We make circuit boards and small moulded and turned parts, and want a product of our own for schools and clubs. It is a two-wheeled robot kit that a learner solders together, programs and drives.

1. We plan 10,000 kits a year. A school buys a class set, so it must be cheap.
2. The kit ships in bags, as we have no labour for assembly. A beginner builds it with a soldering iron, cutters, pliers, a hex key and a glue gun.
3. Our moulding presses are small. No moulded part may be more than 60 mm across.
4. The electronics, the drive and the sensing must stay in view, because they are the lesson.
5. On the floor it may take up 130 mm in length and 140 mm in width. It may weigh 200 g with its cells.
6. It runs on 6 V from household dry cells, and also on rechargeable cells of the same size, which give 4.8 V. Cells are changed without tools.
7. On a level floor it drives at 0.35 to 0.6 m/s. It climbs a slope of 1 in 10 for as long as the cells last, and it turns on the spot.
8. It measures the travel of each wheel in steps of 2.5 mm or finer.
9. It follows a dark line on a pale floor.
10. It feels a wall before its body strikes it, from head-on to 45 degrees on either side.
11. Programs and data pass between it and a computer without a plugged-in lead.
12. It survives a hand leaning on its body hard enough to load either wheel with 20 N.
13. It is used indoors, on dry and hard floors.

## Design

**What the numbers ask for**

I start with the forces. At 165 g the robot weighs 1.62 N. A slope of 1 in 10 costs 0.16 N. I expect a third of the weight on whatever supports the nose, and if that slides with a friction of 0.3, it costs another 0.16 N. So the wheels must push with about 0.32 N for as long as the cells last. The hardest load on the structure is the hand: 20 N on one wheel, far more than driving gives.

Two driven wheels with separate motors turn the robot on the spot. One motor on a common axle with a steered nose wheel can't do that. A swivelling castor under the nose would add a pivot and a wheel. A smooth dome under the nose does the same job in one piece, and the motors can spare its drag.

**The board as chassis**

A moulded tray with the board on top is the usual layout. It would have to be about 100 mm long, which the presses can't make, and it would hide the board's underside, with its tracks and solder joints. I let the circuit board carry everything: FR4, 101 x 74 x 1.6 mm. It is etched, drilled and routed, so axle slots, tie holes and gear cut-outs need no mould.

For 6 V I need four cells in series. AA cells weigh about 23 g against 11.5 g for AAA, so four of them would bring the robot to 211 g. I take AAA, in a bought 2 x 2 holder. It sits over the wheel axis, where its weight loads the tyres. Placed between motors and chips, its 25.4 mm of width would stretch the robot from 110 to 135 mm.

**Getting from 5,500 rpm to the floor**

The motor is a bought brushed type 130. On the 4.7 V that its bridge leaves, I reckon with 5,500 rpm, 0.5 mN m lasting and 2 mN m stalled. One 5:1 gear stage would run a 39 mm wheel at 2.2 m/s, and both wheels would push with only 0.23 N (2 x 0.5 x 5 x 0.9 / 19.5). A single 25:1 stage needs a 250-tooth gear, which at module 0.5 is 125 mm across. Two stages of 10:50 give 220 rpm and 0.45 m/s. At 80% efficiency each wheel has 10 mN m, and the pair pushes with 1.03 N, three times the need.

A closed gearmotor would save work but hide the gears. Mine are open. At stall the wheel gear's teeth carry 40 / 12.5 = 3.2 N. On a face of 1.8 mm and a form factor of 0.25 that is 14 MPa, easy for moulded plastic: even moist PA6 yields only at about 45 MPa. The intermediate gear is PA6 and runs between two acetal gears. The ten-tooth pinions are profile-shifted by 0.45, which leaves 0.55 mm of wall between the tooth roots and the intermediate gear's 3.1 mm bore. Without the shift it would be 0.33 mm.

**Axles that a beginner can align**

The wheel mesh works from centres of 15.0 to 15.3 mm, so I can't leave it to a beginner's eye. Each axle is a 3 mm brass rod that lies on the two edges of a routed slot. The wheel axle lies under the board in a slot 2.2 mm wide, and the gear axle on top in one of 1.6 mm. The slot widths set how deep the rods sink and the board sets their spacing, so the centres come to 15.1 mm without a jig. The slots are plated through, so solder grips the walls as well as both faces.

The hand load bends the wheel axle at the board's edge, 17.5 mm from the wheel's middle: 20 x 17.5 = 350 N mm. A 3 mm rod has a section modulus of 2.65 mm³, which gives 132 MPa. Drawn brass takes that: half-hard C360 yields at about 310 MPa. A 2 mm rod would see 446 MPa and bend.

The motor mesh is the one gear spacing left to the builder. The motor lies on its flat, slides until the gears run freely, and is then drawn down by two cable ties and secured with a little glue.

**Wheels**

The wheel is a six-spoked PA6 hub with a hollow rubber tyre stretched between its flanges. The wheel gear presses into the hub with a 12-tooth spline, so each moulding stays simple. The hub still needs two slides for its tyre channel. The tyre is cured on a loose core, which costs bench time for each one. The wheel runs on the gear's bore and on a land at the hub's outer end, to either side of the load. A turned brass collar with an M3 set screw holds it on, with 0.2 mm of play toward the collar and as much toward the board. The wheel gear overlaps the intermediate gear and keeps that on too, so one screw frees the wheel and both these gears for service.

**Sensing**

Marks on the wheel itself would be coarse: six black sectors give 12 edges a turn, or 10 mm of travel. On the intermediate gear, which turns five times as fast, the same die-cut sticker gives 60 edges and 2.04 mm. An infrared LED and a phototransistor stand on the board just inboard of the gear and read it.

Under the nose a red LED stands between two phototransistors, 7.6 mm to either side, with their tips 12 mm above the floor. An infrared receiver and LED make the link to the computer. Six bought lever switches line the nose, and its corners are cut at 45 degrees to carry the outer two. Head-on, the two leading levers fold by 2.1 mm before the board touches.

The processor and gate chip plug into sockets, and all parts are through-hole. Each motor has a bridge of four transistors rated 0.8 A, against 0.4 A at stall. A series diode drops the voltage of dry cells, and a jumper bridges it for rechargeable ones. The bridges' transistors and diodes, the series diode and the jumper so far have only their holes in the model.

**The skid and the leads**

The skid is a dome drawn from ABS sheet, 40 mm across and 0.5 mm thick. It is 19 mm high under a board at 20.5 mm. The 1.5 mm gap clears the clipped leads, which stand out by 1.2 mm, and three dabs of hot glue bridge it. Two leads run to each motor and two to the cell holder, and none crosses a moving joint.

**Building it**

The axles are soldered first, before any plastic is near the iron. Then come sockets, switches and small parts, and the chips are plugged in. On each side follow the intermediate gear with its sticker, the motor, its ties, the wheel and the collar. The leads of the motors and the cell holder are soldered in, and the loaded holder goes on under a hook-and-loop strap, through a slot and round the board's rear edge. The skid is glued on last.

**Check against the brief**

- Presses: met. The largest moulding is the tyre, at 39 mm against 60.
- Volume: to be tested. The slow step is the tyre, 20,000 a year, each peeled off its core by hand.
- Cheap: not costed. Before release the kit has to be priced at 10,000 a year, and the buyer asked what a school will pay.
- Built by a beginner with simple tools: to be tested, above all the motor mesh and the press fits.
- Everything in view: met, though the line sensor shows only from below. The price is open gears that collect hair and dust.
- Size: met, at 110 x 125 mm over levers, tyres and axle ends, against 130 x 140.
- Mass: met, at 165 g against 200. The 35 g left are ample for the few small bridge parts still to be modelled.
- Supply and cell change: met. The strap opens by hand, but the holder must be lifted off to reach its lower two cells. The strap is 6 mm wide and closes flat on itself, 49 mm above the floor. A releasable cable tie would leave a tail that stands up to about 140 mm, where it can poke the eye of a child who bends over the robot. The strap's grip on the holder is to be tested. With the slide switch as the only stop, a solder bridge could heat leads and cells enough to burn someone. So the holder is bought with a resettable fuse between its plus pole and the lead. It holds 0.9 A, where both motors stalled draw 0.85 A, and trips at 1.8 A. Such fuses hold less when warm, so its hold in a warm room has to be worked out before release, and a larger one chosen if it falls short.
- Speed: 0.45 m/s unloaded on dry cells and about 0.41 on rechargeable ones, less some 4% for the skid's drag. Met by calculation, to be tested. Dry cells worn below about 1.3 V each bring it under 0.35 m/s; whether the speed must hold beyond that has to be asked of the buyer.
- Slope: met by calculation, 1.03 N against 0.32 N. With 1.08 N on the tyres that takes a friction of 0.3, which rubber exceeds on a dry, hard floor.
- Turning on the spot: met. The wheels turn it with 1.03 x 51.5 = 53 N mm, and the skid resists with 0.16 x 53.5 = 8.6 N mm.
- Travel steps: met, at 2.04 mm against 2.5. With one channel a side, the sensor can't tell forward from backward.
- Line following and the wireless link: to be tested.
- Walls: missed between about 20 and 30 degrees. Head-on and at 45 degrees the levers lead clearly. In between they lead by less than 0.6 mm, which may not trip them, and at about 28 degrees the board's corner touches first. That is the price of a simple outline, and it must change before release: the board's corner has to be cut back and the switches moved until a lever trips before the board touches at every angle, which may crowd the parts behind the nose. Cutting alone won't do: at 28 degrees the frame of the right middle switch lies only 0.6 mm behind the levers. The travel at which the bought switch trips has to be measured first, as it sets how far the levers must lead. All six switches are of one hand, so the right corner one hardly answers a thin post dead ahead of it.
- Hand load: the axle holds at 132 MPa. The solder joint, which depends on the builder, the board round the slot and the hollow tyre are to be tested.
- Indoor floors: the wheel gears clear the floor by 19.5 - 12.9 = 6.6 mm. How soon hair and dust jam the open gears is to be tested; if it is too soon, they need a clear guard, which the model lacks.

The change to the nose isn't in the model yet: it still has the board corners and switch positions that miss some walls.

design.py (build123d, millimetres) builds the pieces and their assembly, and ends with product, the parts list, where each made piece names the folder of its shop programs. Its other words: bodies: what moves as one, the first standing still; joins: how the copies of a body hold; joints: a tree, each at 0 in the pose drawn; stops: copies that meet at the end of a range; couples: gears, screws, belts and cables; rolls: how it runs on the floor; cables: drawn only; order: each copy with the way it comes from, and how far; show: about six seconds of the product at work; along: threaded on before the wire is fixed; in_place: wound, tied or threaded where it sits; yearly: how many are made in a year; spec: the ratings, loads, sizes and flows of such a product; drives: what moves each axis; tolerances: datums, sizes and fits that matter, by piece. Part 1 of 2:

FILE: design.py
"""ASURO: a two-wheeled robot whose circuit board is its chassis. The nose points to -x; left is -y."""
import math
from functools import cache

from build123d import *


SIDES = LEFT, RIGHT = -1, 1
UP = Align.CENTER, Align.CENTER, Align.MIN
DOWN = Align.CENTER, Align.CENTER, Align.MAX

# Axles and collars
AXLE_D = 3
AXLE_CHAMFER = 0.3
WHEEL_AXLE_L, WHEEL_AXLE_Y = 42, 20.5  # length; inner end from the centre line
GEAR_AXLE_L, GEAR_AXLE_Y = 24.5, 17.5
RUNNING_BORE = 3.1
COLLAR_D, COLLAR_L, COLLAR_BORE, COLLAR_CHAMFER = 8, 5, 3.05, 0.3
SET_SCREW_D, SET_SCREW_L, SET_SCREW_PITCH = 3, 2.5, 0.5  # ISO 4026 M3 x 2.5, flush, pointing up from below
END_PLAY = 0.2

# Board
BOARD_T = 1.6
BOARD_NOSE, BOARD_TAIL, BOARD_HALF = -88, 13, 37
NOSE_CORNER = 10.7
NOTCH_HALF, NOTCH_DEPTH = 14, 5.3
CUT_FRONT, CUT_REAR, CUT_Y, CUT_R = -29, 1.3, 34, 1  # cut-out for the intermediate gear
# Each axle lies on the two edges of a slot, which sets its place and line; the slots are plated through, so that the solder holds on both faces and the walls
AXLE_SLOT_W, AXLE_SLOT_Y = 2.2, 19  # wheel axle: width; inner end from the centre line
GEAR_SLOT_W, GEAR_SLOT_Y = 1.6, 16  # under the gear axle
TIE_HOLE_D, TIE_HOLE_X, TIE_YS = 3.1, 10.25, (12, 25.7)  # to either side of the motor's axis
STRAP_SLOT_X, STRAP_SLOT_L, STRAP_SLOT_W = -14.8, 9.4, 3
STRAP_NOTCH = 0.6  # in the rear edge, as wide as the slot
PITCH = 2.54
LEAD_L = 2.8  # leads, from the board's face to where they are clipped
LEAD_D = 0.55

# Gears: involute, 20 degrees
MODULE, PRESSURE_ANGLE, DEDENDUM, BACKLASH, ROOT_FILLET = 0.5, 20, 1.25, 0.05, 0.12
PINION_TEETH, PINION_SHIFT, PINION_TIP = 10, 0.45, 6.35
GEAR_TEETH, GEAR_SHIFT, GEAR_TIP = 50, -0.25, 25.8
SPLINE_TEETH, SPLINE_SHIFT, SPLINE_TIP, SPLINE_PRESS, SPLINE_CHAMFER = 12, 0.3, 7, 0.06, 0.4
# The teeth run from centres of 15 (backlash 0.03) to 15.3 (contact ratio 1.03). The slots hold the first within 0.1, and the bores' play opens it by 0.1;
# the second is set by sliding the motor before its ties are drawn tight
WHEEL_CENTRES, MOTOR_CENTRES = 15.1, 15.15
GEAR_W, GEAR_PINION_L, SPLINE_L = 1.8, 4, 2.7
THRUST_D, THRUST_L = 6, 0.5  # land that runs against the board's edge, and keeps rim and sticker off it
GEAR_THRUST_L = 1  # the intermediate gear's land leaves it twice the end play between the board and the wheel gear
PIP_ROOM = 0.6  # in the hub, beyond the spline's end, where the wheel gear is gated
RECESS_D, RECESS_R, RECESS_DEPTH, RECESSES = 2.8, 7, 1, 4
BORE_CHAMFER = 0.3
MOTOR_PINION_L, MOTOR_PINION_BORE = 5, 1.9
RIBS, RIB_W, RIB_H, RIB_LEAD_IN = 5, 0.25, 0.15, 0.45  # the bore is taken over crush ribs, which yield and spare the hub
STICKER_D, STICKER_RING, STICKER_HOLE, STICKER_T, SECTORS = 22, 12.6, 6.4, 0.1, 6

# Wheel, about its middle plane
WHEEL_D, WHEEL_Y = 39, 51.5
CROWN_R, CROWN_ANGLE = 9, 40
TYRE_WALL, TYRE_BEAD_T = 2.9, 3  # hollow, with a bead on either side, which stretches by just under half over the mould's core
TYRE_STRETCH, TYRE_GRIP = 0.4, 0.3  # in radius: 3.6% on the seat, and 2.5% on the flanges
GROOVES, GROOVE_STEP, GROOVE_W, GROOVE_DEPTH = 6, 15, 0.6, 0.3  # step in degrees over the crown
RIM_R, RIM_T = 12.4, 6.9  # flange's radius and outer face
SEAT_R, SEAT_T, FLANGE_T = 11.5, 5, 5.6  # channel for the beads
RIM_STEPS = (11.3, 6.3), (10.4, 5.7)  # radius and floor of each step in the face
BARREL_R = 9.6
SPOKES, SPOKE_W, SPOKE_T, SPOKE_BACK, SPOKE_FILLET = 6, 2.6, 4.8, -2, 0.45
NAVE_D, NAVE_T, BOSS_D = 7.6, 5.8, 9.2  # the nave holds the collar out, so that its key passes the tyre
HUB_LAND, DRAFT = 2.5, 1

# Motor, frame 130
MOTOR_D, MOTOR_FLATS, MOTOR_CORNER, CAN_L, CAN_WALL, CAN_EDGE = 20.1, 15.1, 3.5, 20, 0.5, 1.5
CAP_L, CAP_WALL, CAP_PLUG, CAP_BOSS_D, CAP_BOSS_L = 5, 1, 1.2, 10, 2.3
SHAFT_D, SHAFT_OUT, SHAFT_BACK = 2, 8.3, 27.8
MOTOR_BOSS_D, MOTOR_BOSS_L, BUSH_D, BUSH_L = 6.1, 1.6, 5, 2
MAGNET_R, MAGNET_W, MAGNET_L = 7, 11, 13
CORE_R, CORE_L, CORE_Z, POLE_W, POLE_SHOE, POLE_GAP = 6.6, 9, -9.5, 2, 1, 1.6
COIL_W, COIL_FROM, COIL_TO = 5, 2.3, 4.8
COMMUTATOR_D, COMMUTATOR_L = 4, 6
BRUSH_Z, BRUSH_W, BRUSH_T = -22.5, 1.8, 0.25
TAG_X, TAG_Y = 6, 9.5
CRIMP_W, CRIMP_L, CRIMP_DEPTH = 2, 2, 0.9  # the can's two tabs, bent into grooves of the end cap
DENT_R, DENT_DEPTH, DENT_Z = 2, 0.4, -3  # the magnets' stops
DISC_D, DISC_T, DISC_Z, SLEEVE_D, SLEEVE_W = 5, 1.8, -10.3, 1, 2.4  # suppression capacitor; its sleeves lie flattened
MOTOR_Y = 31.2  # the can's front
MOTOR_PINION_Y = 34
TIE_W, TIE_T, TIE_HEAD = 2.5, 1, (5, 3.6, 4.7)

# Cell holder, about its middle; cells IEC R03 (AAA)
HOLDER_W, HOLDER_L, HOLDER_H, HOLDER_R, HOLDER_TAPER = 25.4, 53, 25, 3, 0.8
HOLDER_END = 1.5
WINDOW_L, WINDOW_Z = 20, 3  # finger room in the side walls
LIP_T, LIP_ANGLE, LIP_END, CELL_ENTRY = 1.1, 52, 3, 20  # the walls curl over the cells, which snap in at a slant
CELL_D, CELL_L, CELL_X, CELL_Z = 10.3, 44.3, 5.5, 6.3
BAY_D = 10.6  # for cells up to 10.5, IEC 60086
CELL_CAP_D, CELL_CAP_L = 3.7, 1.2
EYELET_D, EYELET_BORE, EYELET_HEAD, EYELET_HEAD_T = 2.5, 1.9, 4, 0.4
LINK_T, LINK_W = 0.2, 7.4
SPRING_WIRE, SPRING_R, SPRING_TIP_R, SPRING_TURNS = 0.5, 3.2, 2, 4  # conical, 1 N/mm
SPRING_FREE = 9  # fitted 4.9: it presses with 3.2 N on a cell of 43.3, and 4.5 N on one of 44.5
SEAM_W, SEAM_H = 0.4, 0.15  # the mould's parting line across each end
LEAD_HOLE_D, LEAD_HOLE_X, LEAD_HOLE_Z, DIMPLE_Z = 1.5, 2.3, -2.2, 2.9
FUSE_D, FUSE_T, FUSE_PITCH = 7.4, 3, 5.1  # resettable, at the plus pole
FUSE_INSET, FUSE_LEG = 0.15, 1.5  # its legs' depth in the body, and their tops above the pole
FUSE_LEG_Y = FUSE_T - 2 * FUSE_INSET - LEAD_D / 2  # outer leg, from the eyelet's face

# Battery strap: hook-and-loop, lapped over the upper cells, so that it has no free tail
STRAP_W, STRAP_T, STRAP_LAP = 6, 1.2, 18
LEADS_Z = 45.1  # the battery leads cross under it, between the upper cells

BALL_D, BALL_WALL, SKID_H, SKID_X = 40, 0.5, 19, -53.5
DAB_D, DAB_L, DAB_TURNS = 6, 4, (0, 131, -131)  # between the rows of solder joints

BUMP_L, BUMP_W, BUMP_H, BUMP_SKIRT, BUMP_SHEET = 5.2, 5.9, 5.3, 0.9, 0.25
BUMP_PEG_D, BUMP_PEG_L, BUMP_PEG_Y, BUMP_TAB = 1, 0.6, -1.2, 1.2
# The lever is a crank: its post stands at one front corner, and its pivot lies in the other, so that a push along the post has an arm of 3.7
LEVER_TIP, LEVER_Z, LEVER_T, LEVER_H = (5.6, 1.7), 3, 0.9, 1.5
LEVER_ROOT_X, LEVER_ROOT_W, LEVER_ROOT_H = 3.2, 1.7, 2.1
LEVER_PIVOT, LEVER_HUB_R, LEVER_PIN_D = (1.7, -2), 0.65, 0.8
LEVER_SWING = 45  # it folds in flush with the frame, so the board's edge takes a crash before the lever meets its stop
BUMP_TIPS = (-83.2, 35.2, 45), (-90.1, 22.1, 0), (-88.3, 11.6, -30)  # x, y and outward turn of each lever's tip
SLIDE_BODY, SLIDER, SLIDE_TRAVEL, SLIDE_PITCH = (11.4, 6.2, 5.4), (2.8, 2.8, 6.6), 3.6, 3
SLIDE_WINDOW = 4, 0.5, 2.2  # in each side of the frame

# Parts on the board
RESISTOR_D, RESISTOR_WAIST, RESISTOR_L = 2.3, 1.95, 6.3
SOCKET_W, SOCKET_H, CHIP_W, CHIP_H, CHIP_LIFT, DIP_ROWS = 10, 3.9, 6.5, 3.3, 0.6, 7.62
MARK_D, MARK_DEPTH, MARK_Y = 4, 0.1, 11.5  # ejector marks on the processor
ELCO_D, ELCO_H = 6.4, 11.6
VENT_L, VENT_W, VENT_DEPTH = 4.6, 0.25, 0.15  # a cross, scored in the can's top
RECEIVER_BODY, RECEIVER_Y, RECEIVER_LENS = (6, 6.6, 2.8), 6, 4.4
SIDE_LOOKER, SIDE_LOOKER_LIFT = (4.5, 1.6, 5.7), 1.2
WIRE_D = 1.4  # 0.14 mm2 in PVC

# Heights and places that follow from these
AXLE_Z = WHEEL_D / 2
BOARD_Z = AXLE_Z + math.sqrt(AXLE_D**2 - AXLE_SLOT_W**2) / 2  # the axle lies in its slot from below
TOP = BOARD_Z + BOARD_T
GEAR_Z = TOP + math.sqrt(AXLE_D**2 - GEAR_SLOT_W**2) / 2  # and this one from above
GEAR_X = -math.sqrt(WHEEL_CENTRES**2 - (GEAR_Z - AXLE_Z) ** 2)
MOTOR_Z = TOP + MOTOR_FLATS / 2
MOTOR_X = GEAR_X - math.sqrt(MOTOR_CENTRES**2 - (MOTOR_Z - GEAR_Z) ** 2)
GEAR_Y = CUT_Y + END_PLAY + GEAR_THRUST_L
WHEEL_GEAR_Y = BOARD_HALF + END_PLAY + THRUST_L
BOSS_T = WHEEL_GEAR_Y + GEAR_W - WHEEL_Y
COLLAR_Y = WHEEL_Y + NAVE_T + END_PLAY
HOLDER_Z = TOP + HOLDER_H / 2
BAY = HOLDER_L / 2 - HOLDER_END
CONTACT_Y = BAY - LINK_T - EYELET_HEAD_T
SPRING_FITTED = BAY - LINK_T + CONTACT_Y - CELL_L
CELLS = [(x * CELL_X, z * CELL_Z, -x * z) for z in (1, -1) for x in (-1, 1)]  # x, z and the side of the plus pole

# The teeth stand in mesh; angles run from +x toward +z
TO_GEAR = math.degrees(math.atan2(GEAR_Z - AXLE_Z, GEAR_X))
TO_MOTOR = math.degrees(math.atan2(MOTOR_Z - GEAR_Z, MOTOR_X - GEAR_X))
WHEEL_TURN = TO_GEAR - 8.5 * 360 / GEAR_TEETH
GEAR_TURN = TO_GEAR - 2 * 360 / PINION_TEETH
MOTOR_TURN = TO_MOTOR + 180 + 180 / PINION_TEETH + (TO_MOTOR - GEAR_TURN) * GEAR_TEETH / PINION_TEETH


def in_line(count, pitch):
    return [((k - (count - 1) / 2) * pitch, 0) for k in range(count)]


def dual_in_line(count):
    column = [y for y, _ in in_line(count // 2, PITCH)]
    return [(-DIP_ROWS / 2, -y) for y in column] + [(DIP_ROWS / 2, y) for y in column]


# Each package: the size of its holes, and its pins in the order of their numbers
PACKAGES = {
    "resistor": (0.8, [(0, 0), (PITCH, 0)]),
    "capacitor": (0.8, in_line(2, 5)),
    "small capacitor": (0.8, in_line(2, 2.5)),
    "electrolytic": (0.8, in_line(2, 2.5)),
    "DIP-28": (0.8, dual_in_line(28)),
    "DIP-14": (0.8, dual_in_line(14)),
    "TO-92": (0.75, [(-PITCH / 2, 0), (0, PITCH / 2), (PITCH / 2, 0)]),
    "DO-35": (0.8, in_line(2, 3 * PITCH)),
    "DO-41": (1.1, in_line(2, 4 * PITCH)),
    "5 mm": (0.9, in_line(2, PITCH)),
    "3 mm dual": (0.9, in_line(3, PITCH)),
    "side-looker": (0.9, in_line(2, PITCH)),
    "resonator": (1, in_line(3, 2.5)),
    "receiver": (0.9, in_line(3, PITCH)),
    "header": (1, [(0, PITCH / 2), (0, -PITCH / 2)]),
    "bump switch": (0.9, [(-2.4, 1.7), (-2.4, -1.7), (0, 2.8), (0, -2.8)]),
    "slide switch": (1.1, in_line(3, SLIDE_PITCH)),
    "wire": (0.7, [(0, 0)]),
    "test pad": (0.7, [(0, 0)]),
    "link": (0.7, in_line(2, 3)),
    "eye": (3.2, [(0, 0)]),
}

BRIDGE_X, BRIDGE_Y = -47.9, 24.3  # middle of each H-bridge
TRANSISTOR_DX, TRANSISTOR_DY, DIODE_DX, DIODE_DY, MOTOR_PAD_DX = 5, 4.5, 1.3, 5.1, 3.85
LINE_X, LINE_Y = -77.7, 7.6
ODOMETER_XS, ODOMETER_Y, ODOMETER_TOE = (-9.7, -4.6), 31.2, 30
REAR_LED_X, REAR_LED_Y = 9.1, 33.2
BATTERY_PAD_X, BATTERY_PAD_Y = -18.2, 1.9
EDGE_PAD_Y = 35.8  # 0.5 of laminate is left beyond the copper


def bump_place(side, tip_x, tip_y, outward):
    """The tips stand in mirror image. All six switches are the same part: body and pivot lie to the right of the post."""
    turn = 180 - side * outward
    back = Vector(*LEVER_TIP).rotate(Axis.Z, turn)
    return tip_x - back.X, side * tip_y - back.Y, turn


# Reference: package, x, y, turn
LAYOUT = {
    "U1": ("DIP-28", -66.4, 0, 180), "U2": ("receiver", -63.6, -34.6, 0), "U3": ("DIP-14", -47.1, 0, 180),
    "Y1": ("resonator", -58.3, 8.7, 90), "J7": ("header", -64.4, 25.6, 90), "SW7": ("slide switch", -63.1, 33.2, 0), "H1": ("eye", -57.1, 0, 0),
    "C1": ("electrolytic", -73.1, 26.4, 90), "C2": ("capacitor", -58.5, -31.9, 90), "C3": ("capacitor", -58.2, 25.6, 0), "C4": ("capacitor", -59, -7.9, 90),
    "C5": ("capacitor", -73.3, 14.4, 90), "C6": ("small capacitor", -73.3, 0.3, -90), "C7": ("small capacitor", -77.4, -17.3, 0), "C8": ("electrolytic", -58.8, -21.5, 90),
    "R1": ("resistor", -52.9, -11.9, 0), "R2": ("resistor", -52, -15.1, 180), "R3": ("resistor", -42.7, -11.9, 180), "R4": ("resistor", -43.8, -15.1, 0),
    "R5": ("resistor", -42.7, 11.9, 180), "R6": ("resistor", -43.8, 15.1, 0), "R7": ("resistor", -52.9, 11.9, 0), "R8": ("resistor", -52, 15.1, 180),
    "R9": ("resistor", -73.4, -3.7, -90), "R10": ("resistor", -69.7, 21, 180), "R11": ("resistor", -68.3, -20.6, 0), "R12": ("resistor", -73.4, -17.2, 90),
    "R13": ("resistor", -73.6, -21, 0), "R14": ("resistor", -73.4, -11.5, 90), "R15": ("resistor", -78.7, 14.9, 0), "R16": ("resistor", -73.4, -26, 0),
    "R17": ("resistor", -55, -33.4, 0), "R18": ("resistor", -54.9, -8, 90), "R19": ("resistor", 4, -34.6, 90), "R20": ("resistor", -66.6, 21, 0),
    "R21": ("resistor", 4, 34.6, -90), "R22": ("resistor", -59, -15.7, 90), "R23": ("resistor", -76.2, 12.2, 180), "R24": ("resistor", -65.9, -23.4, 180),
    "R25": ("resistor", -75.3, -31, -90), "R26": ("resistor", -76.5, -23.5, 90), "R27": ("resistor", -76.5, -14.3, 90), "R28": ("resistor", -76.2, 17.6, 180),
    "R29": ("resistor", -79.4, 20.2, 90), "R30": ("resistor", -79.4, 25.4, 90), "R31": ("resistor", -60.3, 22, -90), "R32": ("resistor", -79.3, -21.1, -90),
    "D9": ("DO-41", -62.5, 28.5, 180), "D10": ("5 mm", -70.5, -31.1, 0), "D11": ("5 mm", LINE_X, 0, 0), "D12": ("3 mm dual", -57.1, 19.7, 90),
    "Q9": ("5 mm", LINE_X, -LINE_Y, 90), "Q10": ("5 mm", LINE_X, LINE_Y, 90),
    "D13": ("side-looker", ODOMETER_XS[0], -ODOMETER_Y, 180 + ODOMETER_TOE), "Q11": ("side-looker", ODOMETER_XS[1], -ODOMETER_Y, 180 - ODOMETER_TOE),
    "Q12": ("side-looker", ODOMETER_XS[0], ODOMETER_Y, -ODOMETER_TOE), "D14": ("side-looker", ODOMETER_XS[1], ODOMETER_Y, ODOMETER_TOE),
    "D15": ("5 mm", REAR_LED_X, -REAR_LED_Y, 90), "D16": ("5 mm", REAR_LED_X, REAR_LED_Y, -90),
    "J1": ("wire", BATTERY_PAD_X, BATTERY_PAD_Y, 0), "J2": ("wire", BATTERY_PAD_X, -BATTERY_PAD_Y, 0), "W1": ("link", -47.6, -EDGE_PAD_Y, 0),
}
for n, (side, tip) in enumerate([(LEFT, tip) for tip in BUMP_TIPS] + [(RIGHT, tip) for tip in BUMP_TIPS[::-1]], 1):
    LAYOUT[f"SW{n}"] = ("bump switch", *bump_place(side, *tip))
for n, (side, rear) in enumerate([(LEFT, -1), (LEFT, 1), (RIGHT, 1), (RIGHT, -1)]):  # the four half bridges: PNP outside, NPN inside
    for k, outward in ((1, 1), (2, -1)):
        LAYOUT[f"Q{2 * n + k}"] = ("TO-92", BRIDGE_X + rear * TRANSISTOR_DX, side * (BRIDGE_Y + outward * TRANSISTOR_DY), 90 * rear)
        LAYOUT[f"D{2 * n + k}"] = ("DO-35", BRIDGE_X + rear * DIODE_DX, side * (BRIDGE_Y + outward * DIODE_DY), -90 * side)
    LAYOUT[f"J{n + 3}"] = ("wire", BRIDGE_X + rear * MOTOR_PAD_DX, side * BRIDGE_Y, 0)
TEST_PADS = [(-34.4, EDGE_PAD_Y), (-36.5, 34.4), (-39.4, 34.4), (-41.6, EDGE_PAD_Y), (-38.9, 1.3), (LINE_X, LINE_Y / 2)]
for n, (side, (x, y)) in enumerate([(side, pad) for side in SIDES for pad in TEST_PADS], 1):
    LAYOUT[f"TP{n}"] = ("test pad", x, side * y, 0)
UNDERNEATH = "D11", "Q9", "Q10"  # the line sensor


def pins(ref):
    """Where a part's pins lie on the board."""
    package, x, y, turn = LAYOUT[ref]
    return [Vector(x, y) + Vector(*pin).rotate(Axis.Z, turn) for pin in PACKAGES[package][1]]


def polar(r, degrees):
    return r * math.cos(math.radians(degrees)), r * math.sin(math.radians(degrees))


@cache
def tooth_outline(teeth, shift, tip_d):
    """A spur gear's section, with a tooth on +x."""
    pitch_r, alpha = MODULE * teeth / 2, math.radians(PRESSURE_ANGLE)
    base_r, root_r, tip_r = pitch_r * math.cos(alpha), pitch_r + MODULE * (shift - DEDENDUM), tip_d / 2
    thickness = MODULE * (math.pi / 2 + 2 * shift * math.tan(alpha)) - BACKLASH

    def half(r):
        roll = math.acos(min(base_r / r, 1))
        return math.degrees(thickness / 2 / pitch_r + math.tan(alpha) - alpha - math.tan(roll) + roll)

    foot_r = max(base_r, root_r)
    with BuildSketch() as tooth:
        with BuildLine():
            for hand in (-1, 1):
                ThreePointArc(*[polar(r, hand * half(r)) for r in (foot_r, (foot_r + tip_r) / 2, tip_r)])
            Line(polar(tip_r, -half(tip_r)), polar(tip_r, half(tip_r)))
            Polyline(*[polar(r, hand * half(foot_r)) for r, hand in ((foot_r, -1), (root_r - MODULE, -1), (root_r - MODULE, 1), (foot_r, 1))])
        make_face()
    with BuildSketch() as gear:
        Circle(root_r)
        with PolarLocations(0, teeth):
            add(tooth.sketch)
        fillet([v for v in gear.vertices() if abs(math.hypot(v.X, v.Y) - root_r) < 0.001], ROOT_FILLET)
    return gear.sketch


def bore_outline(d, start, end, lead_in):
    """Half section of a bore along z with a lead-in at its start."""
    with BuildSketch(Plane.XZ) as bore:
        Polygon((0, start), (d / 2 + lead_in, start), (d / 2, start + lead_in), (d / 2, end), (0, end), align=None)
    return bore.sketch


def taut_loop(rounds, thickness):
    """A strap drawn anticlockwise round circles (x, y, r)."""
    normals = []
    for (x0, y0, r0), (x1, y1, r1) in zip(rounds, rounds[1:] + rounds[:1]):
        normals.append(math.degrees(math.atan2(y1 - y0, x1 - x0) - math.acos((r0 - r1) / math.hypot(x1 - x0, y1 - y0))))
    with BuildSketch() as loop:
        for out, mode in ((thickness, Mode.ADD), (0, Mode.SUBTRACT)):
            def on(k, angle):
                x, y, r = rounds[k % len(rounds)]
                return Vector(x, y) + Vector(*polar(r + out, angle))

            with BuildLine():
                for k, leave in enumerate(normals):
                    wrap = (leave - normals[k - 1]) % 360
                    ThreePointArc(on(k, leave - wrap), on(k, leave - wrap / 2), on(k, leave))
                    Line(on(k, leave), on(k + 1, leave))
            make_face(mode=mode)
    return loop.sketch


# ---- Pieces that are made


def board_outline():
    with BuildSketch() as outline:
        half = [(BOARD_NOSE, BOARD_HALF - NOSE_CORNER), (BOARD_NOSE + NOSE_CORNER, BOARD_HALF), (CUT_FRONT, BOARD_HALF), (CUT_FRONT, CUT_Y),
                (CUT_REAR, CUT_Y), (CUT_REAR, BOARD_HALF), (BOARD_TAIL, BOARD_HALF),
                (BOARD_TAIL, STRAP_SLOT_L / 2), (BOARD_TAIL - STRAP_NOTCH, STRAP_SLOT_L / 2 - STRAP_NOTCH)]
        with BuildLine():
            Polyline((BOARD_NOSE, NOTCH_HALF), *half, *[(x, -y) for x, y in half[::-1]], (BOARD_NOSE, -NOTCH_HALF))
            ThreePointArc((BOARD_NOSE, -NOTCH_HALF), (BOARD_NOSE + NOTCH_DEPTH, 0), (BOARD_NOSE, NOTCH_HALF))
        make_face()
        fillet([v for v in outline.vertices() if abs(abs(v.Y) - CUT_Y) < 0.01], CUT_R)
        with Locations((STRAP_SLOT_X, 0)):
            SlotOverall(STRAP_SLOT_L, STRAP_SLOT_W, rotation=90, mode=Mode.SUBTRACT)
    return outline.sketch


TIE_HOLES = [(MOTOR_X + k * TIE_HOLE_X, side * y) for side in SIDES for y in TIE_YS for k in (-1, 1)]
# x, width, inner and outer end of the plated slots, which run out into the cut-out
WHEEL_SLOT = 0, AXLE_SLOT_W, AXLE_SLOT_Y, CUT_Y + CUT_R + AXLE_SLOT_W / 2
GEAR_SLOT = GEAR_X, GEAR_SLOT_W, GEAR_SLOT_Y, CUT_Y + GEAR_SLOT_W


def make_board():
    with BuildPart() as board:
        extrude(board_outline(), BOARD_T)
        with BuildSketch():
            with Locations(*TIE_HOLES):
                Circle(TIE_HOLE_D / 2)
            for x, width, start, end in (WHEEL_SLOT, GEAR_SLOT):
                with Locations(*[(x, side * (start + end) / 2) for side in SIDES]):
                    SlotOverall(end - start, width, rotation=90)
            for drill in sorted({drill for drill, _ in PACKAGES.values()}):
                with Locations(*[pin for ref, (package, *_) in LAYOUT.items() if PACKAGES[package][0] == drill for pin in pins(ref)]):
                    Circle(drill / 2)
        extrude(amount=BOARD_T, mode=Mode.SUBTRACT)
    return board.part


def axle(length):
    with BuildPart() as rod:
        Cylinder(AXLE_D / 2, length, align=UP)
        chamfer(rod.edges().filter_by(GeomType.CIRCLE), AXLE_CHAMFER)
    return rod.part


def make_wheel_axle():
    return axle(WHEEL_AXLE_L)


def make_gear_axle():
    return axle(GEAR_AXLE_L)


def make_collar():
    with BuildPart() as collar:
        Cylinder(COLLAR_D / 2, COLLAR_L, align=UP)
        Cylinder(COLLAR_BORE / 2, COLLAR_L, align=UP, mode=Mode.SUBTRACT)
        chamfer(collar.edges().filter_by(GeomType.CIRCLE), COLLAR_CHAMFER)
        with BuildSketch(Plane.YZ):
            with Locations((0, COLLAR_L / 2)):
                Circle(SET_SCREW_D / 2)
        extrude(amount=COLLAR_D / 2, mode=Mode.SUBTRACT)
    return collar.part


def make_motor_pinion():
    with BuildPart() as pinion:
        extrude(tooth_outline(PINION_TEETH, PINION_SHIFT, PINION_TIP), MOTOR_PINION_L)
        with BuildSketch():
            Circle(MOTOR_PINION_BORE / 2 + RIB_H)
            with PolarLocations(MOTOR_PINION_BORE / 2, RIBS):
                Rectangle(4 * RIB_H, RIB_W, mode=Mode.SUBTRACT)
            Circle(MOTOR_PINION_BORE / 2)
        extrude(amount=MOTOR_PINION_L, mode=Mode.SUBTRACT)
        Cone(MOTOR_PINION_BORE / 2 + RIB_LEAD_IN, MOTOR_PINION_BORE / 2 - RIB_LEAD_IN, 2 * RIB_LEAD_IN, align=UP, mode=Mode.SUBTRACT)
    return pinion.part


def make_intermediate_gear():
    with BuildPart() as gear:
        extrude(tooth_outline(GEAR_TEETH, GEAR_SHIFT, GEAR_TIP), GEAR_W)
        extrude(tooth_outline(PINION_TEETH, PINION_SHIFT, PINION_TIP), GEAR_W + GEAR_PINION_L)
        Cylinder(THRUST_D / 2, GEAR_THRUST_L, align=DOWN)
        with BuildSketch(Plane.XY.offset(GEAR_W)):
            with PolarLocations(RECESS_R, RECESSES):
                Circle(RECESS_D / 2)
        extrude(amount=-RECESS_DEPTH, mode=Mode.SUBTRACT)
        revolve(bore_outline(RUNNING_BORE, -GEAR_THRUST_L, GEAR_W + GEAR_PINION_L, BORE_CHAMFER), Axis.Z, mode=Mode.SUBTRACT)
    return gear.part


def make_wheel_gear():
    with BuildPart() as gear:
        extrude(tooth_outline(GEAR_TEETH, GEAR_SHIFT, GEAR_TIP), GEAR_W)
        extrude(tooth_outline(SPLINE_TEETH, SPLINE_SHIFT, SPLINE_TIP), GEAR_W + SPLINE_L)
        with BuildSketch(Plane.XZ):  # lead-in for the hub
            with Locations((SPLINE_TIP / 2 - SPLINE_CHAMFER, GEAR_W + SPLINE_L)):
                Polygon((0, 0), (1, -1), (1, 0), align=None)
        revolve(axis=Axis.Z, mode=Mode.SUBTRACT)
        Cone(THRUST_D / 2, THRUST_D / 2 + THRUST_L, THRUST_L, align=DOWN)  # it also keeps the intermediate gear on, whose teeth run up its slope
        revolve(bore_outline(RUNNING_BORE, -THRUST_L, GEAR_W + SPLINE_L, BORE_CHAMFER), Axis.Z, mode=Mode.SUBTRACT)
    return gear.part


STICKER_CORNERS = [polar(d / 2, (k + 0.5 * end - 0.25) * 360 / SECTORS) for k in range(SECTORS) for end in (0, 1) for d in ((STICKER_RING, STICKER_D), (STICKER_D, STICKER_RING))[end]]


def make_encoder_sticker():
    """Black sectors that the odometer reads against the white gear."""
    with BuildPart() as sticker:
        with BuildSketch():
            with BuildLine():
                for k in range(0, len(STICKER_CORNERS), 4):
                    a, b, c, d, e = (STICKER_CORNERS * 2)[k:k + 5]
                    Line(a, b)
                    RadiusArc(b, c, -STICKER_D / 2)
                    Line(c, d)
                    RadiusArc(d, e, -STICKER_RING / 2)
            make_face()
            Circle(STICKER_HOLE / 2, mode=Mode.SUBTRACT)
        extrude(amount=STICKER_T)
    return sticker.part


def make_hub():
    slope = math.tan(math.radians(DRAFT))
    (r1, t1), (r2, t2) = RIM_STEPS
    face = [(SEAT_R, SEAT_T), (RIM_R, FLANGE_T), (RIM_R, RIM_T), (r1, RIM_T), (r1 - 0.1, t1), (r2, t1), (r2 - 0.1, t2), (BARREL_R, t2)]
    with BuildPart() as hub:
        with BuildSketch(Plane.XZ):  # rim
            Polygon(*face, (BARREL_R - slope * (t2 - SPOKE_BACK), SPOKE_BACK), *[(r, -t) for r, t in face[::-1]], align=None)
        revolve(axis=Axis.Z)
        with BuildSketch(Plane.XZ):  # nave, and the boss that takes the spline
            Polygon((0, BOSS_T), (BOSS_D / 2 - slope * (SPOKE_BACK - BOSS_T), BOSS_T), (BOSS_D / 2, SPOKE_BACK),
                    (NAVE_D / 2 + slope * (NAVE_T - SPOKE_BACK), SPOKE_BACK), (NAVE_D / 2, NAVE_T), (0, NAVE_T), align=None)
        revolve(axis=Axis.Z)
        with BuildSketch(Plane.XY.offset(SPOKE_BACK)):
            with PolarLocations((BARREL_R + 0.5 + NAVE_D / 2 - 1) / 2, SPOKES):
                Rectangle(BARREL_R + 0.5 - NAVE_D / 2 + 1, SPOKE_W + 2 * slope * (SPOKE_T - SPOKE_BACK))
        extrude(amount=SPOKE_T - SPOKE_BACK, taper=DRAFT)
        fillet([e for e in hub.edges() if abs(e.bounding_box().min.Z - SPOKE_BACK) + abs(e.bounding_box().max.Z - SPOKE_T) < 0.01], SPOKE_FILLET)
        with BuildSketch(Plane.XY.offset(BOSS_T)):
            add(tooth_outline(SPLINE_TEETH, SPLINE_SHIFT - SPLINE_PRESS, SPLINE_TIP - SPLINE_PRESS))
        extrude(amount=SPLINE_L + PIP_ROOM, mode=Mode.SUBTRACT)
        with BuildSketch(Plane.XZ):  # it runs on a land at its outer end, and on the wheel gear's bore
            floor, land = BOSS_T + SPLINE_L + PIP_ROOM, NAVE_T - HUB_LAND
            Polygon((0, floor), (RUNNING_BORE / 2 + slope * (land - floor), floor), (RUNNING_BORE / 2, land), (RUNNING_BORE / 2, NAVE_T), (0, NAVE_T), align=None)
        revolve(axis=Axis.Z, mode=Mode.SUBTRACT)
    return hub.part


CROWN_CENTRE = Vector(WHEEL_D / 2 - CROWN_R, 0)


def tyre_room():
    """Half section of the air inside the tyre, out to the axis between the beads."""
    with BuildSketch(Plane.XZ) as room:
        with BuildLine():
            shoulder = CROWN_CENTRE + Vector(*polar(CROWN_R - TYRE_WALL, CROWN_ANGLE))
            crown = ThreePointArc((shoulder.X, -shoulder.Y), (WHEEL_D / 2 - TYRE_WALL, 0), shoulder)
            TangentArc(shoulder, (SEAT_R + 1, TYRE_BEAD_T + 0.6), tangent=crown % 1)
            TangentArc((shoulder.X, -shoulder.Y), (SEAT_R + 1, -TYRE_BEAD_T - 0.6), tangent=-(crown % 0))
            bead = [(SEAT_R + 1, TYRE_BEAD_T + 0.6), (SEAT_R - TYRE_STRETCH, TYRE_BEAD_T), (0, TYRE_BEAD_T)]
            Polyline(*bead, *[(r, -t) for r, t in bead[::-1]])
        make_face()
    return room.sketch


def make_tyre():
    with BuildPart() as tyre:
        with BuildSketch(Plane.XZ):
            with BuildLine():
                shoulder = CROWN_CENTRE + Vector(*polar(CROWN_R, CROWN_ANGLE))
                crown = ThreePointArc((shoulder.X, -shoulder.Y), (WHEEL_D / 2, 0), shoulder)
                bead = [(RIM_R, RIM_T + 0.3), (RIM_R - TYRE_GRIP, RIM_T), (RIM_R - TYRE_GRIP, FLANGE_T), (SEAT_R - TYRE_STRETCH, SEAT_T)]
                TangentArc(shoulder, bead[0], tangent=crown % 1)
                TangentArc((shoulder.X, -shoulder.Y), (bead[0][0], -bead[0][1]), tangent=-(crown % 0))
                Polyline(*bead, *[(r, -t) for r, t in bead[::-1]])
            make_face()
            with Locations(*[CROWN_CENTRE + Vector(*polar(CROWN_R + GROOVE_W / 2 - GROOVE_DEPTH, a)) for a, _ in in_line(GROOVES, GROOVE_STEP)]):
                Circle(GROOVE_W / 2, mode=Mode.SUBTRACT)
        revolve(axis=Axis.Z)
        revolve(tyre_room(), Axis.Z, mode=Mode.SUBTRACT)
    return tyre.part


def make_skid():
    """The pole points to +z; the ball's centre is the origin."""
    with BuildPart() as skid:
        Sphere(BALL_D / 2)
        Sphere(BALL_D / 2 - BALL_WALL, mode=Mode.SUBTRACT)
        split(bisect_by=Plane.XY.offset(BALL_D / 2 - SKID_H))
    return skid.part


# ---- Bought: the motor, with its shaft along +z from the can's front and its tags toward +y


def motor_outline(inset, z):
    with BuildSketch(Plane.XY.offset(z)) as outline:
        Circle(MOTOR_D / 2 - inset)
        Rectangle(MOTOR_D + 1, MOTOR_FLATS - 2 * inset, mode=Mode.INTERSECT)
        fillet([v for v in outline.vertices() if abs(v.Y) > 1], MOTOR_CORNER - inset)
    return outline.sketch


BUSH_ZS = MOTOR_BOSS_L - CAN_WALL - BUSH_L, -CAN_L - CAP_L - BUSH_L + 0.5


def make_motor_can():
    with BuildPart() as can:
        extrude(motor_outline(0, 0), -CAN_L)
        fillet(can.faces().sort_by(Axis.Z)[-1].edges(), CAN_EDGE)
        Cylinder(MOTOR_BOSS_D / 2, MOTOR_BOSS_L, align=UP)
        fillet(can.faces().sort_by(Axis.Z)[-1].edges(), CAN_WALL)
        with BuildPart(mode=Mode.SUBTRACT) as room:
            extrude(motor_outline(CAN_WALL, -CAN_WALL), -CAN_L)
            fillet(room.faces().sort_by(Axis.Z)[-1].edges(), CAN_EDGE - CAN_WALL)
        Cylinder(BUSH_D / 2, 2 * (MOTOR_BOSS_L - CAN_WALL), mode=Mode.SUBTRACT)
        Cylinder(BUSH_D / 2 - CAN_WALL, MOTOR_BOSS_L, align=UP, mode=Mode.SUBTRACT)
        with Locations(*[(k * (MOTOR_D / 2 + DENT_R - DENT_DEPTH), 0, DENT_Z) for k in (-1, 1)]):
            Sphere(DENT_R, mode=Mode.SUBTRACT)
        with BuildSketch(Plane.XZ):  # tabs
            root, tip = MOTOR_D / 2 - CAN_WALL, MOTOR_D / 2 - CRIMP_DEPTH
            Polygon((root, -CAN_L), (tip, -CAN_L - CRIMP_L), (tip + CAN_WALL, -CAN_L - CRIMP_L), (root + CAN_WALL - 0.1, -CAN_L), align=None)
            mirror(about=Plane.YZ)
        extrude(amount=CRIMP_W / 2, both=True)
    return can.part


def brush_outline():
    with BuildSketch(Plane.XY.offset(BRUSH_Z - BRUSH_W / 2)) as leaves:
        r = COMMUTATOR_D / 2
        spine = [(r, -1.5), (r, MOTOR_FLATS / 2 - 2.4), (TAG_X - 1.2, MOTOR_FLATS / 2 - 1.4), (TAG_X, TAG_Y)]
        Polygon(*[(x + BRUSH_T, y - BRUSH_T) for x, y in spine], *spine[::-1], align=None)
        mirror(about=Plane.YZ)
    return leaves.sketch


def make_motor_end_cap():
    with BuildPart() as cap:
        extrude(motor_outline(0, -CAN_L), -CAP_L)
        fillet(cap.faces().sort_by(Axis.Z)[0].edges(), CAP_WALL)
        with Locations((0, 0, -CAN_L - CAP_L)):
            Cylinder(CAP_BOSS_D / 2, CAP_BOSS_L, align=DOWN)
        fillet(cap.faces().sort_by(Axis.Z)[0].edges(), CAP_WALL)
        extrude(motor_outline(CAN_WALL, -CAN_L), CAP_PLUG)
        extrude(motor_outline(CAN_WALL + CAP_WALL, CAP_PLUG - CAN_L), CAP_WALL - CAP_PLUG - CAP_L, mode=Mode.SUBTRACT)
        with Locations((0, 0, BUSH_ZS[1])):
            Cylinder(BUSH_D / 2, CAP_L, align=UP, mode=Mode.SUBTRACT)
            Cylinder(SHAFT_D / 2 + 0.2, CAP_L, align=DOWN, mode=Mode.SUBTRACT)
        with Locations(*[(k * MOTOR_D / 2, 0, -CAN_L) for k in (-1, 1)]):  # grooves for the can's tabs
            Box(2 * CRIMP_DEPTH, CRIMP_W + 0.5, CAP_L, align=DOWN, mode=Mode.SUBTRACT)
        with Locations((0, MOTOR_FLATS / 2, BRUSH_Z)):  # seat of the brush holder
            Box(6, 1.2, 2.6, mode=Mode.SUBTRACT)
        extrude(brush_outline(), BRUSH_W, dir=(0, 0, 1), mode=Mode.SUBTRACT)
    return cap.part


def make_motor_brushes():
    with BuildPart() as brushes:
        extrude(brush_outline(), BRUSH_W, dir=(0, 0, 1))
    return brushes.part


def make_motor_magnet():
    with BuildPart() as magnet:
        with BuildSketch(Plane.XY.offset(CORE_Z)):
            Circle(MOTOR_D / 2 - CAN_WALL)
            Circle(MAGNET_R, mode=Mode.SUBTRACT)
            Rectangle(MOTOR_D, MAGNET_W, align=(Align.MIN, Align.CENTER), mode=Mode.INTERSECT)
        extrude(amount=MAGNET_L / 2, both=True)
    return magnet.part


def make_motor_bush():
    with BuildPart() as bush:
        Cylinder(BUSH_D / 2, BUSH_L, align=UP)
        Cylinder(SHAFT_D / 2 + 0.02, BUSH_L, align=UP, mode=Mode.SUBTRACT)
    return bush.part


def make_motor_shaft():
    with BuildPart() as shaft:
        with Locations((0, 0, -SHAFT_BACK)):
            Cylinder(SHAFT_D / 2, SHAFT_BACK + SHAFT_OUT, align=UP)
        chamfer(shaft.edges().filter_by(GeomType.CIRCLE), 0.3)
        with Locations((0, 0, BUSH_ZS[0] - 0.1)):  # thrust washer
            Cylinder(COMMUTATOR_D / 2, 0.5, align=DOWN)
    return shaft.part


def make_armature():
    with BuildPart() as core:
        with BuildSketch(Plane.XY.offset(CORE_Z)):
            Circle(CORE_R)
            Circle(CORE_R - POLE_SHOE, mode=Mode.SUBTRACT)
            with PolarLocations(CORE_R, 3, 60):
                Rectangle(3 * POLE_SHOE, POLE_GAP, mode=Mode.SUBTRACT)
            with PolarLocations((CORE_R - POLE_SHOE / 2) / 2, 3):
                Rectangle(CORE_R - POLE_SHOE / 2, POLE_W)
            Circle(COIL_FROM)
            Circle(SHAFT_D / 2, mode=Mode.SUBTRACT)
        extrude(amount=CORE_L / 2, both=True)
    return core.part


def make_armature_coil():
    with BuildPart() as coil:
        with BuildSketch(Plane.YZ.offset(COIL_FROM)):
            with Locations((0, CORE_Z)):
                RectangleRounded(COIL_W, CORE_L + COIL_W - POLE_W, (COIL_W - POLE_W) / 2)
                Rectangle(POLE_W, CORE_L, mode=Mode.SUBTRACT)
        extrude(amount=COIL_TO - COIL_FROM)
    return coil.part


def make_commutator():
    with BuildPart() as commutator:
        with BuildSketch(Plane.XY.offset(BUSH_ZS[1] + BUSH_L + 0.1)):
            Circle(COMMUTATOR_D / 2)
            Circle(SHAFT_D / 2, mode=Mode.SUBTRACT)
            with PolarLocations(COMMUTATOR_D / 2, 3):
                Rectangle(0.8, 0.3, mode=Mode.SUBTRACT)
        extrude(amount=COMMUTATOR_L)
    return commutator.part


SLEEVE_Y = (MOTOR_FLATS + SLEEVE_D) / 2
SLEEVE_ENDS = Vector(0.9, SLEEVE_Y, DISC_Z - 1.4), Vector(TAG_X - 0.85, SLEEVE_Y, BRUSH_Z + BRUSH_W / 2 + 0.2)


def make_capacitor_sleeves():
    with BuildPart() as sleeves:
        start, end = SLEEVE_ENDS
        with BuildSketch(Plane(start, x_dir=(0, 1, 0), z_dir=end - start)):
            SlotOverall(SLEEVE_W, SLEEVE_D, rotation=90)
        extrude(amount=(end - start).length)
        split(bisect_by=Plane.XY.offset(end.Z))
        mirror(about=Plane.YZ)
    return sleeves.part


def make_motor_capacitor():
    with BuildPart() as disc:
        with Locations(Location((0, (MOTOR_FLATS + DISC_T) / 2, DISC_Z), (90, 0, 0))):
            Cylinder(DISC_D / 2, DISC_T)
        fillet(disc.edges().filter_by(GeomType.CIRCLE), 0.45 * DISC_T)
        add(make_capacitor_sleeves(), mode=Mode.SUBTRACT)
    return disc.part


# ---- Bought: ties and glue


def motor_tie(shoulder):
    """Round the motor and the board, about the motor's axis; the head lies under the board."""
    under, r = -MOTOR_FLATS / 2 - BOARD_T, 0.7
    can = (0, 0, MOTOR_D / 2)
    rounds = [(MOTOR_D / 2 - r, under + r, r), can, shoulder, (-shoulder[0], *shoulder[1:]), can, (r - MOTOR_D / 2, under + r, r)]
    with BuildPart() as tie:
        extrude(taut_loop(rounds, TIE_T), TIE_W / 2, both=True)
        with Locations((0, under - TIE_HEAD[1] / 2, 0)):
            Box(*TIE_HEAD)
    return tie.part


def make_outer_motor_tie():
    high = MOTOR_FLATS / 2 - MOTOR_CORNER
    return motor_tie((math.sqrt((MOTOR_D / 2 - MOTOR_CORNER) ** 2 - high**2) + 0.02, high, MOTOR_CORNER))


def make_inner_motor_tie():
    """It also holds the capacitor's leads down."""
    r = MOTOR_CORNER - SLEEVE_D
    return motor_tie((TAG_X - 0.6, MOTOR_FLATS / 2 + SLEEVE_D - r, r))


def make_battery_strap():
    """Drawn in x and y, which stand for the robot's x and z."""
    r, slot_x, cell_z = 0.3, STRAP_SLOT_X + STRAP_SLOT_W / 2, HOLDER_Z + CELL_Z
    rounds = [(BOARD_TAIL - STRAP_NOTCH, BOARD_Z + r, r), (HOLDER_W / 2 - r, HOLDER_Z + WINDOW_Z, r), (CELL_X, cell_z, CELL_D / 2), (0, LEADS_Z, WIRE_D + 0.2),
              (-CELL_X, cell_z, CELL_D / 2), (r - HOLDER_W / 2, HOLDER_Z + WINDOW_Z, r), (-4, TOP + 6, 10.3), (slot_x, BOARD_Z + r, r)]
    with BuildPart() as strap:
        with BuildSketch():
            add(taut_loop(rounds, 2 * STRAP_T))  # double where it laps
            with Locations((0, cell_z)):
                Rectangle(STRAP_LAP, HOLDER_H, align=(Align.CENTER, Align.MIN), mode=Mode.INTERSECT)
            add(taut_loop(rounds, STRAP_T))
        extrude(amount=STRAP_W / 2, both=True)
    return strap.part


def make_glue_dab():
    """From the skid's rim to the board, over the height of the solder joints; placed about the skid's pole."""
    with BuildPart() as dab:
        with Locations(((BALL_D - BALL_WALL) / 2, 0, BOARD_Z)):
            Cylinder(DAB_D / 2, DAB_L, align=DOWN)
        fillet(dab.edges().sort_by(Axis.Z)[0], DAB_D / 3)
        with BuildPart(mode=Mode.SUBTRACT):  # it runs down the inside of the wall only
            Cylinder(BALL_D, SKID_H, align=UP)
            with Locations(Location((0, 0, BALL_D / 2), (0, 0, 90))):
                Sphere(BALL_D / 2 - BALL_WALL, mode=Mode.SUBTRACT)
    return dab.part


# ---- Bought: the cell holder and its cells, which lie along y


def make_cell_holder():
    with BuildPart() as holder:
        with BuildSketch(Plane.XZ) as end:
            half = [(HOLDER_W / 2 - HOLDER_TAPER, -HOLDER_H / 2), (HOLDER_W / 2, 0), (HOLDER_W / 2 - HOLDER_TAPER, HOLDER_H / 2)]
            Polygon(*half, *[(-x, z) for x, z in half[::-1]], align=None)
            fillet([v for v in end.sketch_local.vertices() if abs(v.Y) > 1], HOLDER_R)
        extrude(amount=HOLDER_L / 2, both=True)
        fillet([e for face in holder.faces().filter_by(Axis.Y) for e in face.edges()], 0.5)
        with Locations(*[(0, side * HOLDER_L / 2) for side in SIDES]):
            Box(HOLDER_W - 1.2, 2 * SEAM_H, SEAM_W)
        with BuildSketch(Plane.XZ):  # two bays above the web and two below
            with BuildLine():
                inner, outer = BAY_D / 2, BAY_D / 2 + LIP_T
                middle = Vector(CELL_X, CELL_Z + (BAY_D - CELL_D) / 2)
                lip = [middle + Vector(*polar(r, a)) for r, a in ((outer, 0), (outer, LIP_ANGLE / 2), (outer, LIP_ANGLE), (inner, LIP_ANGLE))]
                ThreePointArc(*lip[:3])
                Polyline(lip[2], lip[3], middle, (CELL_X, WINDOW_Z), (0, WINDOW_Z), (0, HOLDER_H), (HOLDER_W, HOLDER_H), (HOLDER_W, CELL_Z - WINDOW_Z), lip[0])
            make_face()
            with Locations(middle):
                Circle(inner)
            mirror(about=Plane.YZ)
            mirror(about=Plane.XZ)
        extrude(amount=BAY, both=True, mode=Mode.SUBTRACT)
        with Locations(*[(0, side * (BAY - LIP_END / 2), k * (CELL_Z + HOLDER_H / 2)) for side in SIDES for k in (-1, 1)]):
            Box(2 * HOLDER_W, LIP_END, HOLDER_H, mode=Mode.SUBTRACT)
        with Locations(*[(0, side * (BAY - 2), 0) for side in SIDES]):  # the web stops short of the links
            Box(2 * CELL_X + LINK_W + 0.4, 4, 2 * CELL_Z, mode=Mode.SUBTRACT)
        with BuildSketch(Plane.YZ):  # finger room
            for k in (-1, 1):
                Polygon(*[(y, k * z) for y, z in ((-WINDOW_L / 2, WINDOW_Z), (WINDOW_L / 2, WINDOW_Z), (WINDOW_L / 2 + 2, HOLDER_H / 2), (-WINDOW_L / 2 - 2, HOLDER_H / 2))][::k], align=None)
        extrude(amount=HOLDER_W, both=True, mode=Mode.SUBTRACT)
        for side in SIDES:
            with BuildSketch(Plane((0, side * HOLDER_L / 2, 0), x_dir=(-side, 0, 0), z_dir=(0, side, 0))) as face:
                with Locations(*[(x, z) for x, z, _ in CELLS]):
                    Circle(EYELET_D / 2)
                with Locations((-LEAD_HOLE_X, LEAD_HOLE_Z), (LEAD_HOLE_X, LEAD_HOLE_Z)):
                    Circle(LEAD_HOLE_D / 2)
            extrude(amount=-HOLDER_END, mode=Mode.SUBTRACT)
            with Locations(*[Location((k * LEAD_HOLE_X, side * HOLDER_L / 2, DIMPLE_Z), (90, 0, 0)) for k in (-1, 1)]):
                Cylinder(LEAD_HOLE_D / 2, 0.6, mode=Mode.SUBTRACT)
    return holder.part


def make_holder_links():
    """Cells in series: two upright links at the left end; a cross link and the two terminals at the right."""
    with BuildPart() as links:
        for side in SIDES:
            with BuildSketch(Plane((0, side * BAY, 0), x_dir=(-side, 0, 0), z_dir=(0, side, 0))):
                if side == LEFT:
                    with Locations((-CELL_X, 0), (CELL_X, 0)):
                        Rectangle(EYELET_HEAD, 2 * CELL_Z)
                else:
                    with Locations((0, -CELL_Z)):
                        Rectangle(2 * CELL_X, EYELET_HEAD)
                with Locations(*[(x, z) for x, z, _ in CELLS]):
                    Circle(LINK_W / 2)
                    Circle(EYELET_D / 2, mode=Mode.SUBTRACT)
            extrude(amount=-LINK_T)
    return links.part


def holder_rivet(grip):
    """z points out of the holder, from its end face."""
    with BuildPart() as eyelet:
        Cylinder(EYELET_HEAD / 2, EYELET_HEAD_T, align=UP)
        fillet(eyelet.edges().sort_by(Axis.Z)[-1], 0.3)
        Cylinder(EYELET_D / 2, grip, align=DOWN)
        with Locations((0, 0, -grip)):
            Cylinder(EYELET_HEAD / 2, EYELET_HEAD_T, align=DOWN)
            Cylinder(EYELET_BORE / 2, grip + EYELET_HEAD_T, align=UP, mode=Mode.SUBTRACT)
    return eyelet.part


def make_holder_eyelet():
    return holder_rivet(HOLDER_END + LINK_T)


def make_spring_eyelet():
    """It clamps the spring's eye to the link."""
    return holder_rivet(HOLDER_END + LINK_T + SPRING_WIRE)

def make_holder_spring():
    """As fitted, squeezed from its free length between link and cell; z points at the cell. A flat eye, the active turns, and a flat half turn."""
    eye_r, low, high = (EYELET_D + SPRING_WIRE) / 2, SPRING_WIRE / 2, SPRING_FITTED - SPRING_WIRE / 2
    stages = (0.5, eye_r, eye_r, low, low), (0.5, eye_r, SPRING_R, low, low), (SPRING_TURNS, SPRING_R, SPRING_TIP_R, low, high), (0.5, SPRING_TIP_R, SPRING_TIP_R, high, high)
    way = [(eye_r, low)]
    for turns, r0, r1, z0, z1 in stages:
        steps = round(12 * turns)
        way += [(r0 + (r1 - r0) * k / steps, z0 + (z1 - z0) * k / steps) for k in range(1, steps + 1)]
    with BuildPart() as spring:
        with BuildLine():
            coil = Spline(*[(*polar(r, 30 * k), z) for k, (r, z) in enumerate(way)])
        with BuildSketch(Plane(coil @ 0, z_dir=coil % 0)):
            Circle(SPRING_WIRE / 2)
        sweep()
    return spring.part


def make_holder_fuse():
    """It hangs from the face of the plus eyelet, where the origin lies; y points out of the holder. The plus lead is soldered to its outer leg."""
    with BuildPart() as fuse:
        with Locations(Location((FUSE_PITCH / 2, FUSE_T / 2 - FUSE_INSET, -CELL_Z), (90, 0, 0))):
            Cylinder(FUSE_D / 2, FUSE_T)
        fillet(fuse.edges().filter_by(GeomType.CIRCLE), 0.5)
        with Locations((0, LEAD_D / 2, -CELL_Z), (FUSE_PITCH, FUSE_LEG_Y, -CELL_Z)):
            Box(LEAD_D, LEAD_D, CELL_Z + FUSE_LEG, align=UP)
    return fuse.part


def make_cell():
    with BuildPart() as cell:
        Cylinder(CELL_D / 2, CELL_L - CELL_CAP_L, align=UP)
        fillet(cell.edges().filter_by(GeomType.CIRCLE), 0.5)
        Cylinder(CELL_CAP_D / 2, CELL_L, align=UP)
    return cell.part


def make_set_screw():
    with BuildPart() as screw:
        Cylinder(SET_SCREW_D / 2, SET_SCREW_L, align=DOWN)
        chamfer(screw.edges().sort_by(Axis.Z)[0], 0.35)
        with BuildSketch():
            RegularPolygon(1.5 / 2, 6, major_radius=False)
        extrude(amount=-1, mode=Mode.SUBTRACT)
    return screw.part


# ---- Bought: parts that the builder solders in; each stands on z = 0


def leads(package, top):
    """The sketch of a package's round leads, to be drawn down from this height."""
    with BuildSketch(Plane.XY.offset(top)) as ends:
        with Locations(*PACKAGES[package][1]):
            Circle(LEAD_D / 2)
    return ends.sketch


def make_resistor():
    with BuildPart() as body:
        with BuildSketch(Plane.XZ):
            with BuildLine():
                r, waist, bore, bulge = RESISTOR_D / 2, RESISTOR_WAIST / 2, LEAD_D / 2, RESISTOR_L / 3
                ThreePointArc((bore, 0), (r, 0.55 * bulge), (waist, bulge))
                Line((waist, bulge), (waist, RESISTOR_L - bulge))
                ThreePointArc((waist, RESISTOR_L - bulge), (r, RESISTOR_L - 0.55 * bulge), (bore, RESISTOR_L))
                Line((bore, RESISTOR_L), (bore, 0))
            make_face()
        revolve(axis=Axis.Z)
    return body.part


def hairpin(left, right, high, radius, below):
    with BuildPart() as wire:
        with BuildLine(Plane.XZ):
            if 2 * radius < right - left:
                FilletPolyline((left, -below), (left, high), (right, high), (right, -below), radius=radius)
            else:
                Line((left, -below), (left, high - radius))
                RadiusArc((left, high - radius), (right, high - radius), radius)
                Line((right, high - radius), (right, -below))
        with BuildSketch(Plane((left, 0, -below))):
            Circle(LEAD_D / 2)
        sweep()
    return wire.part


def make_resistor_lead():
    return hairpin(0, PITCH, RESISTOR_L + 0.2 + PITCH / 2, PITCH / 2, LEAD_L)


def make_ground_link():
    (left, _), (right, _) = PACKAGES["link"][1]
    return hairpin(left, right, 3.5, 0.8, LEAD_L + 1)


def dipped(package, width, thick, high, lift):
    """A part in a dipped coat, on straight leads."""
    with BuildPart() as part:
        with Locations((0, 0, lift)):
            Box(width, thick, high, align=UP)
        fillet(part.edges(), 0.48 * thick)
        extrude(leads(package, lift + thick / 2), -lift - thick / 2 - LEAD_L)
    return part.part


def make_capacitor():
    with BuildPart() as part:
        add(dipped("small capacitor", 4.4, 2.4, 4, 1))
        split(bisect_by=Plane.XY.offset(0.99))
        with BuildSketch(Plane.XZ):  # the leads are kinked out to the pitch of 5
            (left, _), (right, _) = PACKAGES["capacitor"][1]
            Polygon((left - 0.4, 0), (left + 0.4, 0), (-0.6, 1.8), (0.6, 1.8), (right - 0.4, 0), (right + 0.4, 0), (1.5, 2.6), (-1.5, 2.6), align=None)
        extrude(amount=0.4, both=True)
        extrude(leads("capacitor", 0), -LEAD_L)
    return part.part


def make_small_capacitor():
    return dipped("small capacitor", 4.2, 2.1, 4.4, 0)


def make_resonator():
    return dipped("resonator", 7.6, 3.1, 6.4, 0)


def make_electrolytic_can():
    r = ELCO_D / 2 - 0.3
    with BuildPart() as can:
        Cylinder(r, ELCO_H - 0.15, align=UP)
        with Locations(*[Location((0, 0, ELCO_H - 0.15), (0, 0, turn)) for turn in (0, 90)]):
            Box(VENT_L, VENT_W, VENT_DEPTH, align=DOWN, mode=Mode.SUBTRACT)
        extrude(leads("electrolytic", 0), -LEAD_L)
    return can.part


def make_electrolytic_sleeve():
    with BuildPart() as sleeve:
        Cylinder(ELCO_D / 2, ELCO_H, align=UP)
        fillet(sleeve.edges().sort_by(Axis.Z)[-1], 0.35)
        with Locations((0, 0, 1.8)):  # the rolled bead over the bung
            Torus(ELCO_D / 2 + 0.5, 0.7, mode=Mode.SUBTRACT)
        Cylinder(ELCO_D / 2 - 0.3, ELCO_H - 0.15, align=UP, mode=Mode.SUBTRACT)
        Cylinder(ELCO_D / 2 - 0.8, ELCO_H, align=UP, mode=Mode.SUBTRACT)
    return sleeve.part


def make_lamp():
    """T-1 3/4: the 5 mm LEDs and the line sensor's phototransistors."""
    with BuildPart() as lamp:
        Cylinder(2.5, 8.6, align=UP)
        fillet(lamp.edges().sort_by(Axis.Z)[-1], 2.45)
        with BuildSketch():  # the flange has a flat at pin 1
            Circle(2.9)
            with Locations((-3.55, 0)):
                Rectangle(2, 6, mode=Mode.SUBTRACT)
        extrude(amount=1)
        extrude(leads("5 mm", 0), -LEAD_L)
    return lamp.part


def make_status_led():
    lift = 2.6
    with BuildPart() as lamp:
        with Locations((0, 0, lift)):
            Cylinder(1.5, 5.2, align=UP)
            fillet(lamp.edges().sort_by(Axis.Z)[-1], 1.45)
            Cylinder(1.9, 1, align=UP)
        with BuildSketch(Plane.XZ):  # the outer leads are spread to the pitch
            for x, _ in PACKAGES["3 mm dual"][1]:
                Polygon((x - 0.25, -LEAD_L), (x + 0.25, -LEAD_L), (x + 0.25, 0.5), (x / 2 + 0.25, lift), (x / 2 - 0.25, lift), (x - 0.25, 0.5), align=None)
        extrude(amount=0.25, both=True)
    return lamp.part


def make_side_looker():
    """The lens looks along +y."""
    with BuildPart() as part:
        with Locations((0, 0, SIDE_LOOKER_LIFT)):
            Box(*SIDE_LOOKER, align=UP)
        chamfer(part.edges().filter_by(Axis.Z), 0.25)
        with Locations((0, SIDE_LOOKER[1] / 2, SIDE_LOOKER_LIFT + SIDE_LOOKER[2] - 1.3)):
            Sphere(0.75)
        extrude(leads("side-looker", SIDE_LOOKER_LIFT), -SIDE_LOOKER_LIFT - LEAD_L)
    return part.part


def make_receiver():
    """It lies on its back, lens upward."""
    with BuildPart() as body:
        with Locations((0, RECEIVER_Y, RECEIVER_BODY[2] - 0.4)):
            Sphere(RECEIVER_LENS / 2)
        with Locations((0, RECEIVER_Y)):
            Box(*RECEIVER_BODY, align=UP)
        chamfer(body.edges().filter_by(Axis.Z).filter_by(GeomType.LINE), 0.4)
    return body.part


def make_receiver_leads():
    with BuildPart() as legs:
        for x, _ in PACKAGES["receiver"][1]:
            with BuildSketch(Plane.YZ.offset(x)):
                reach, high = RECEIVER_Y - RECEIVER_BODY[1] / 2, 1.4
                Polygon((-0.25, -LEAD_L), (0.25, -LEAD_L), (0.25, high - 0.5), (0.7, high), (reach, high), (reach, high + 0.4), (0.5, high + 0.4), (-0.25, high - 0.3), align=None)
            extrude(amount=0.3, both=True)
    return legs.part


CONTACT, CHIP_LEG, CONTACT_GRIP = (1.6, 1.5), (0.3, 0.5), 0.03
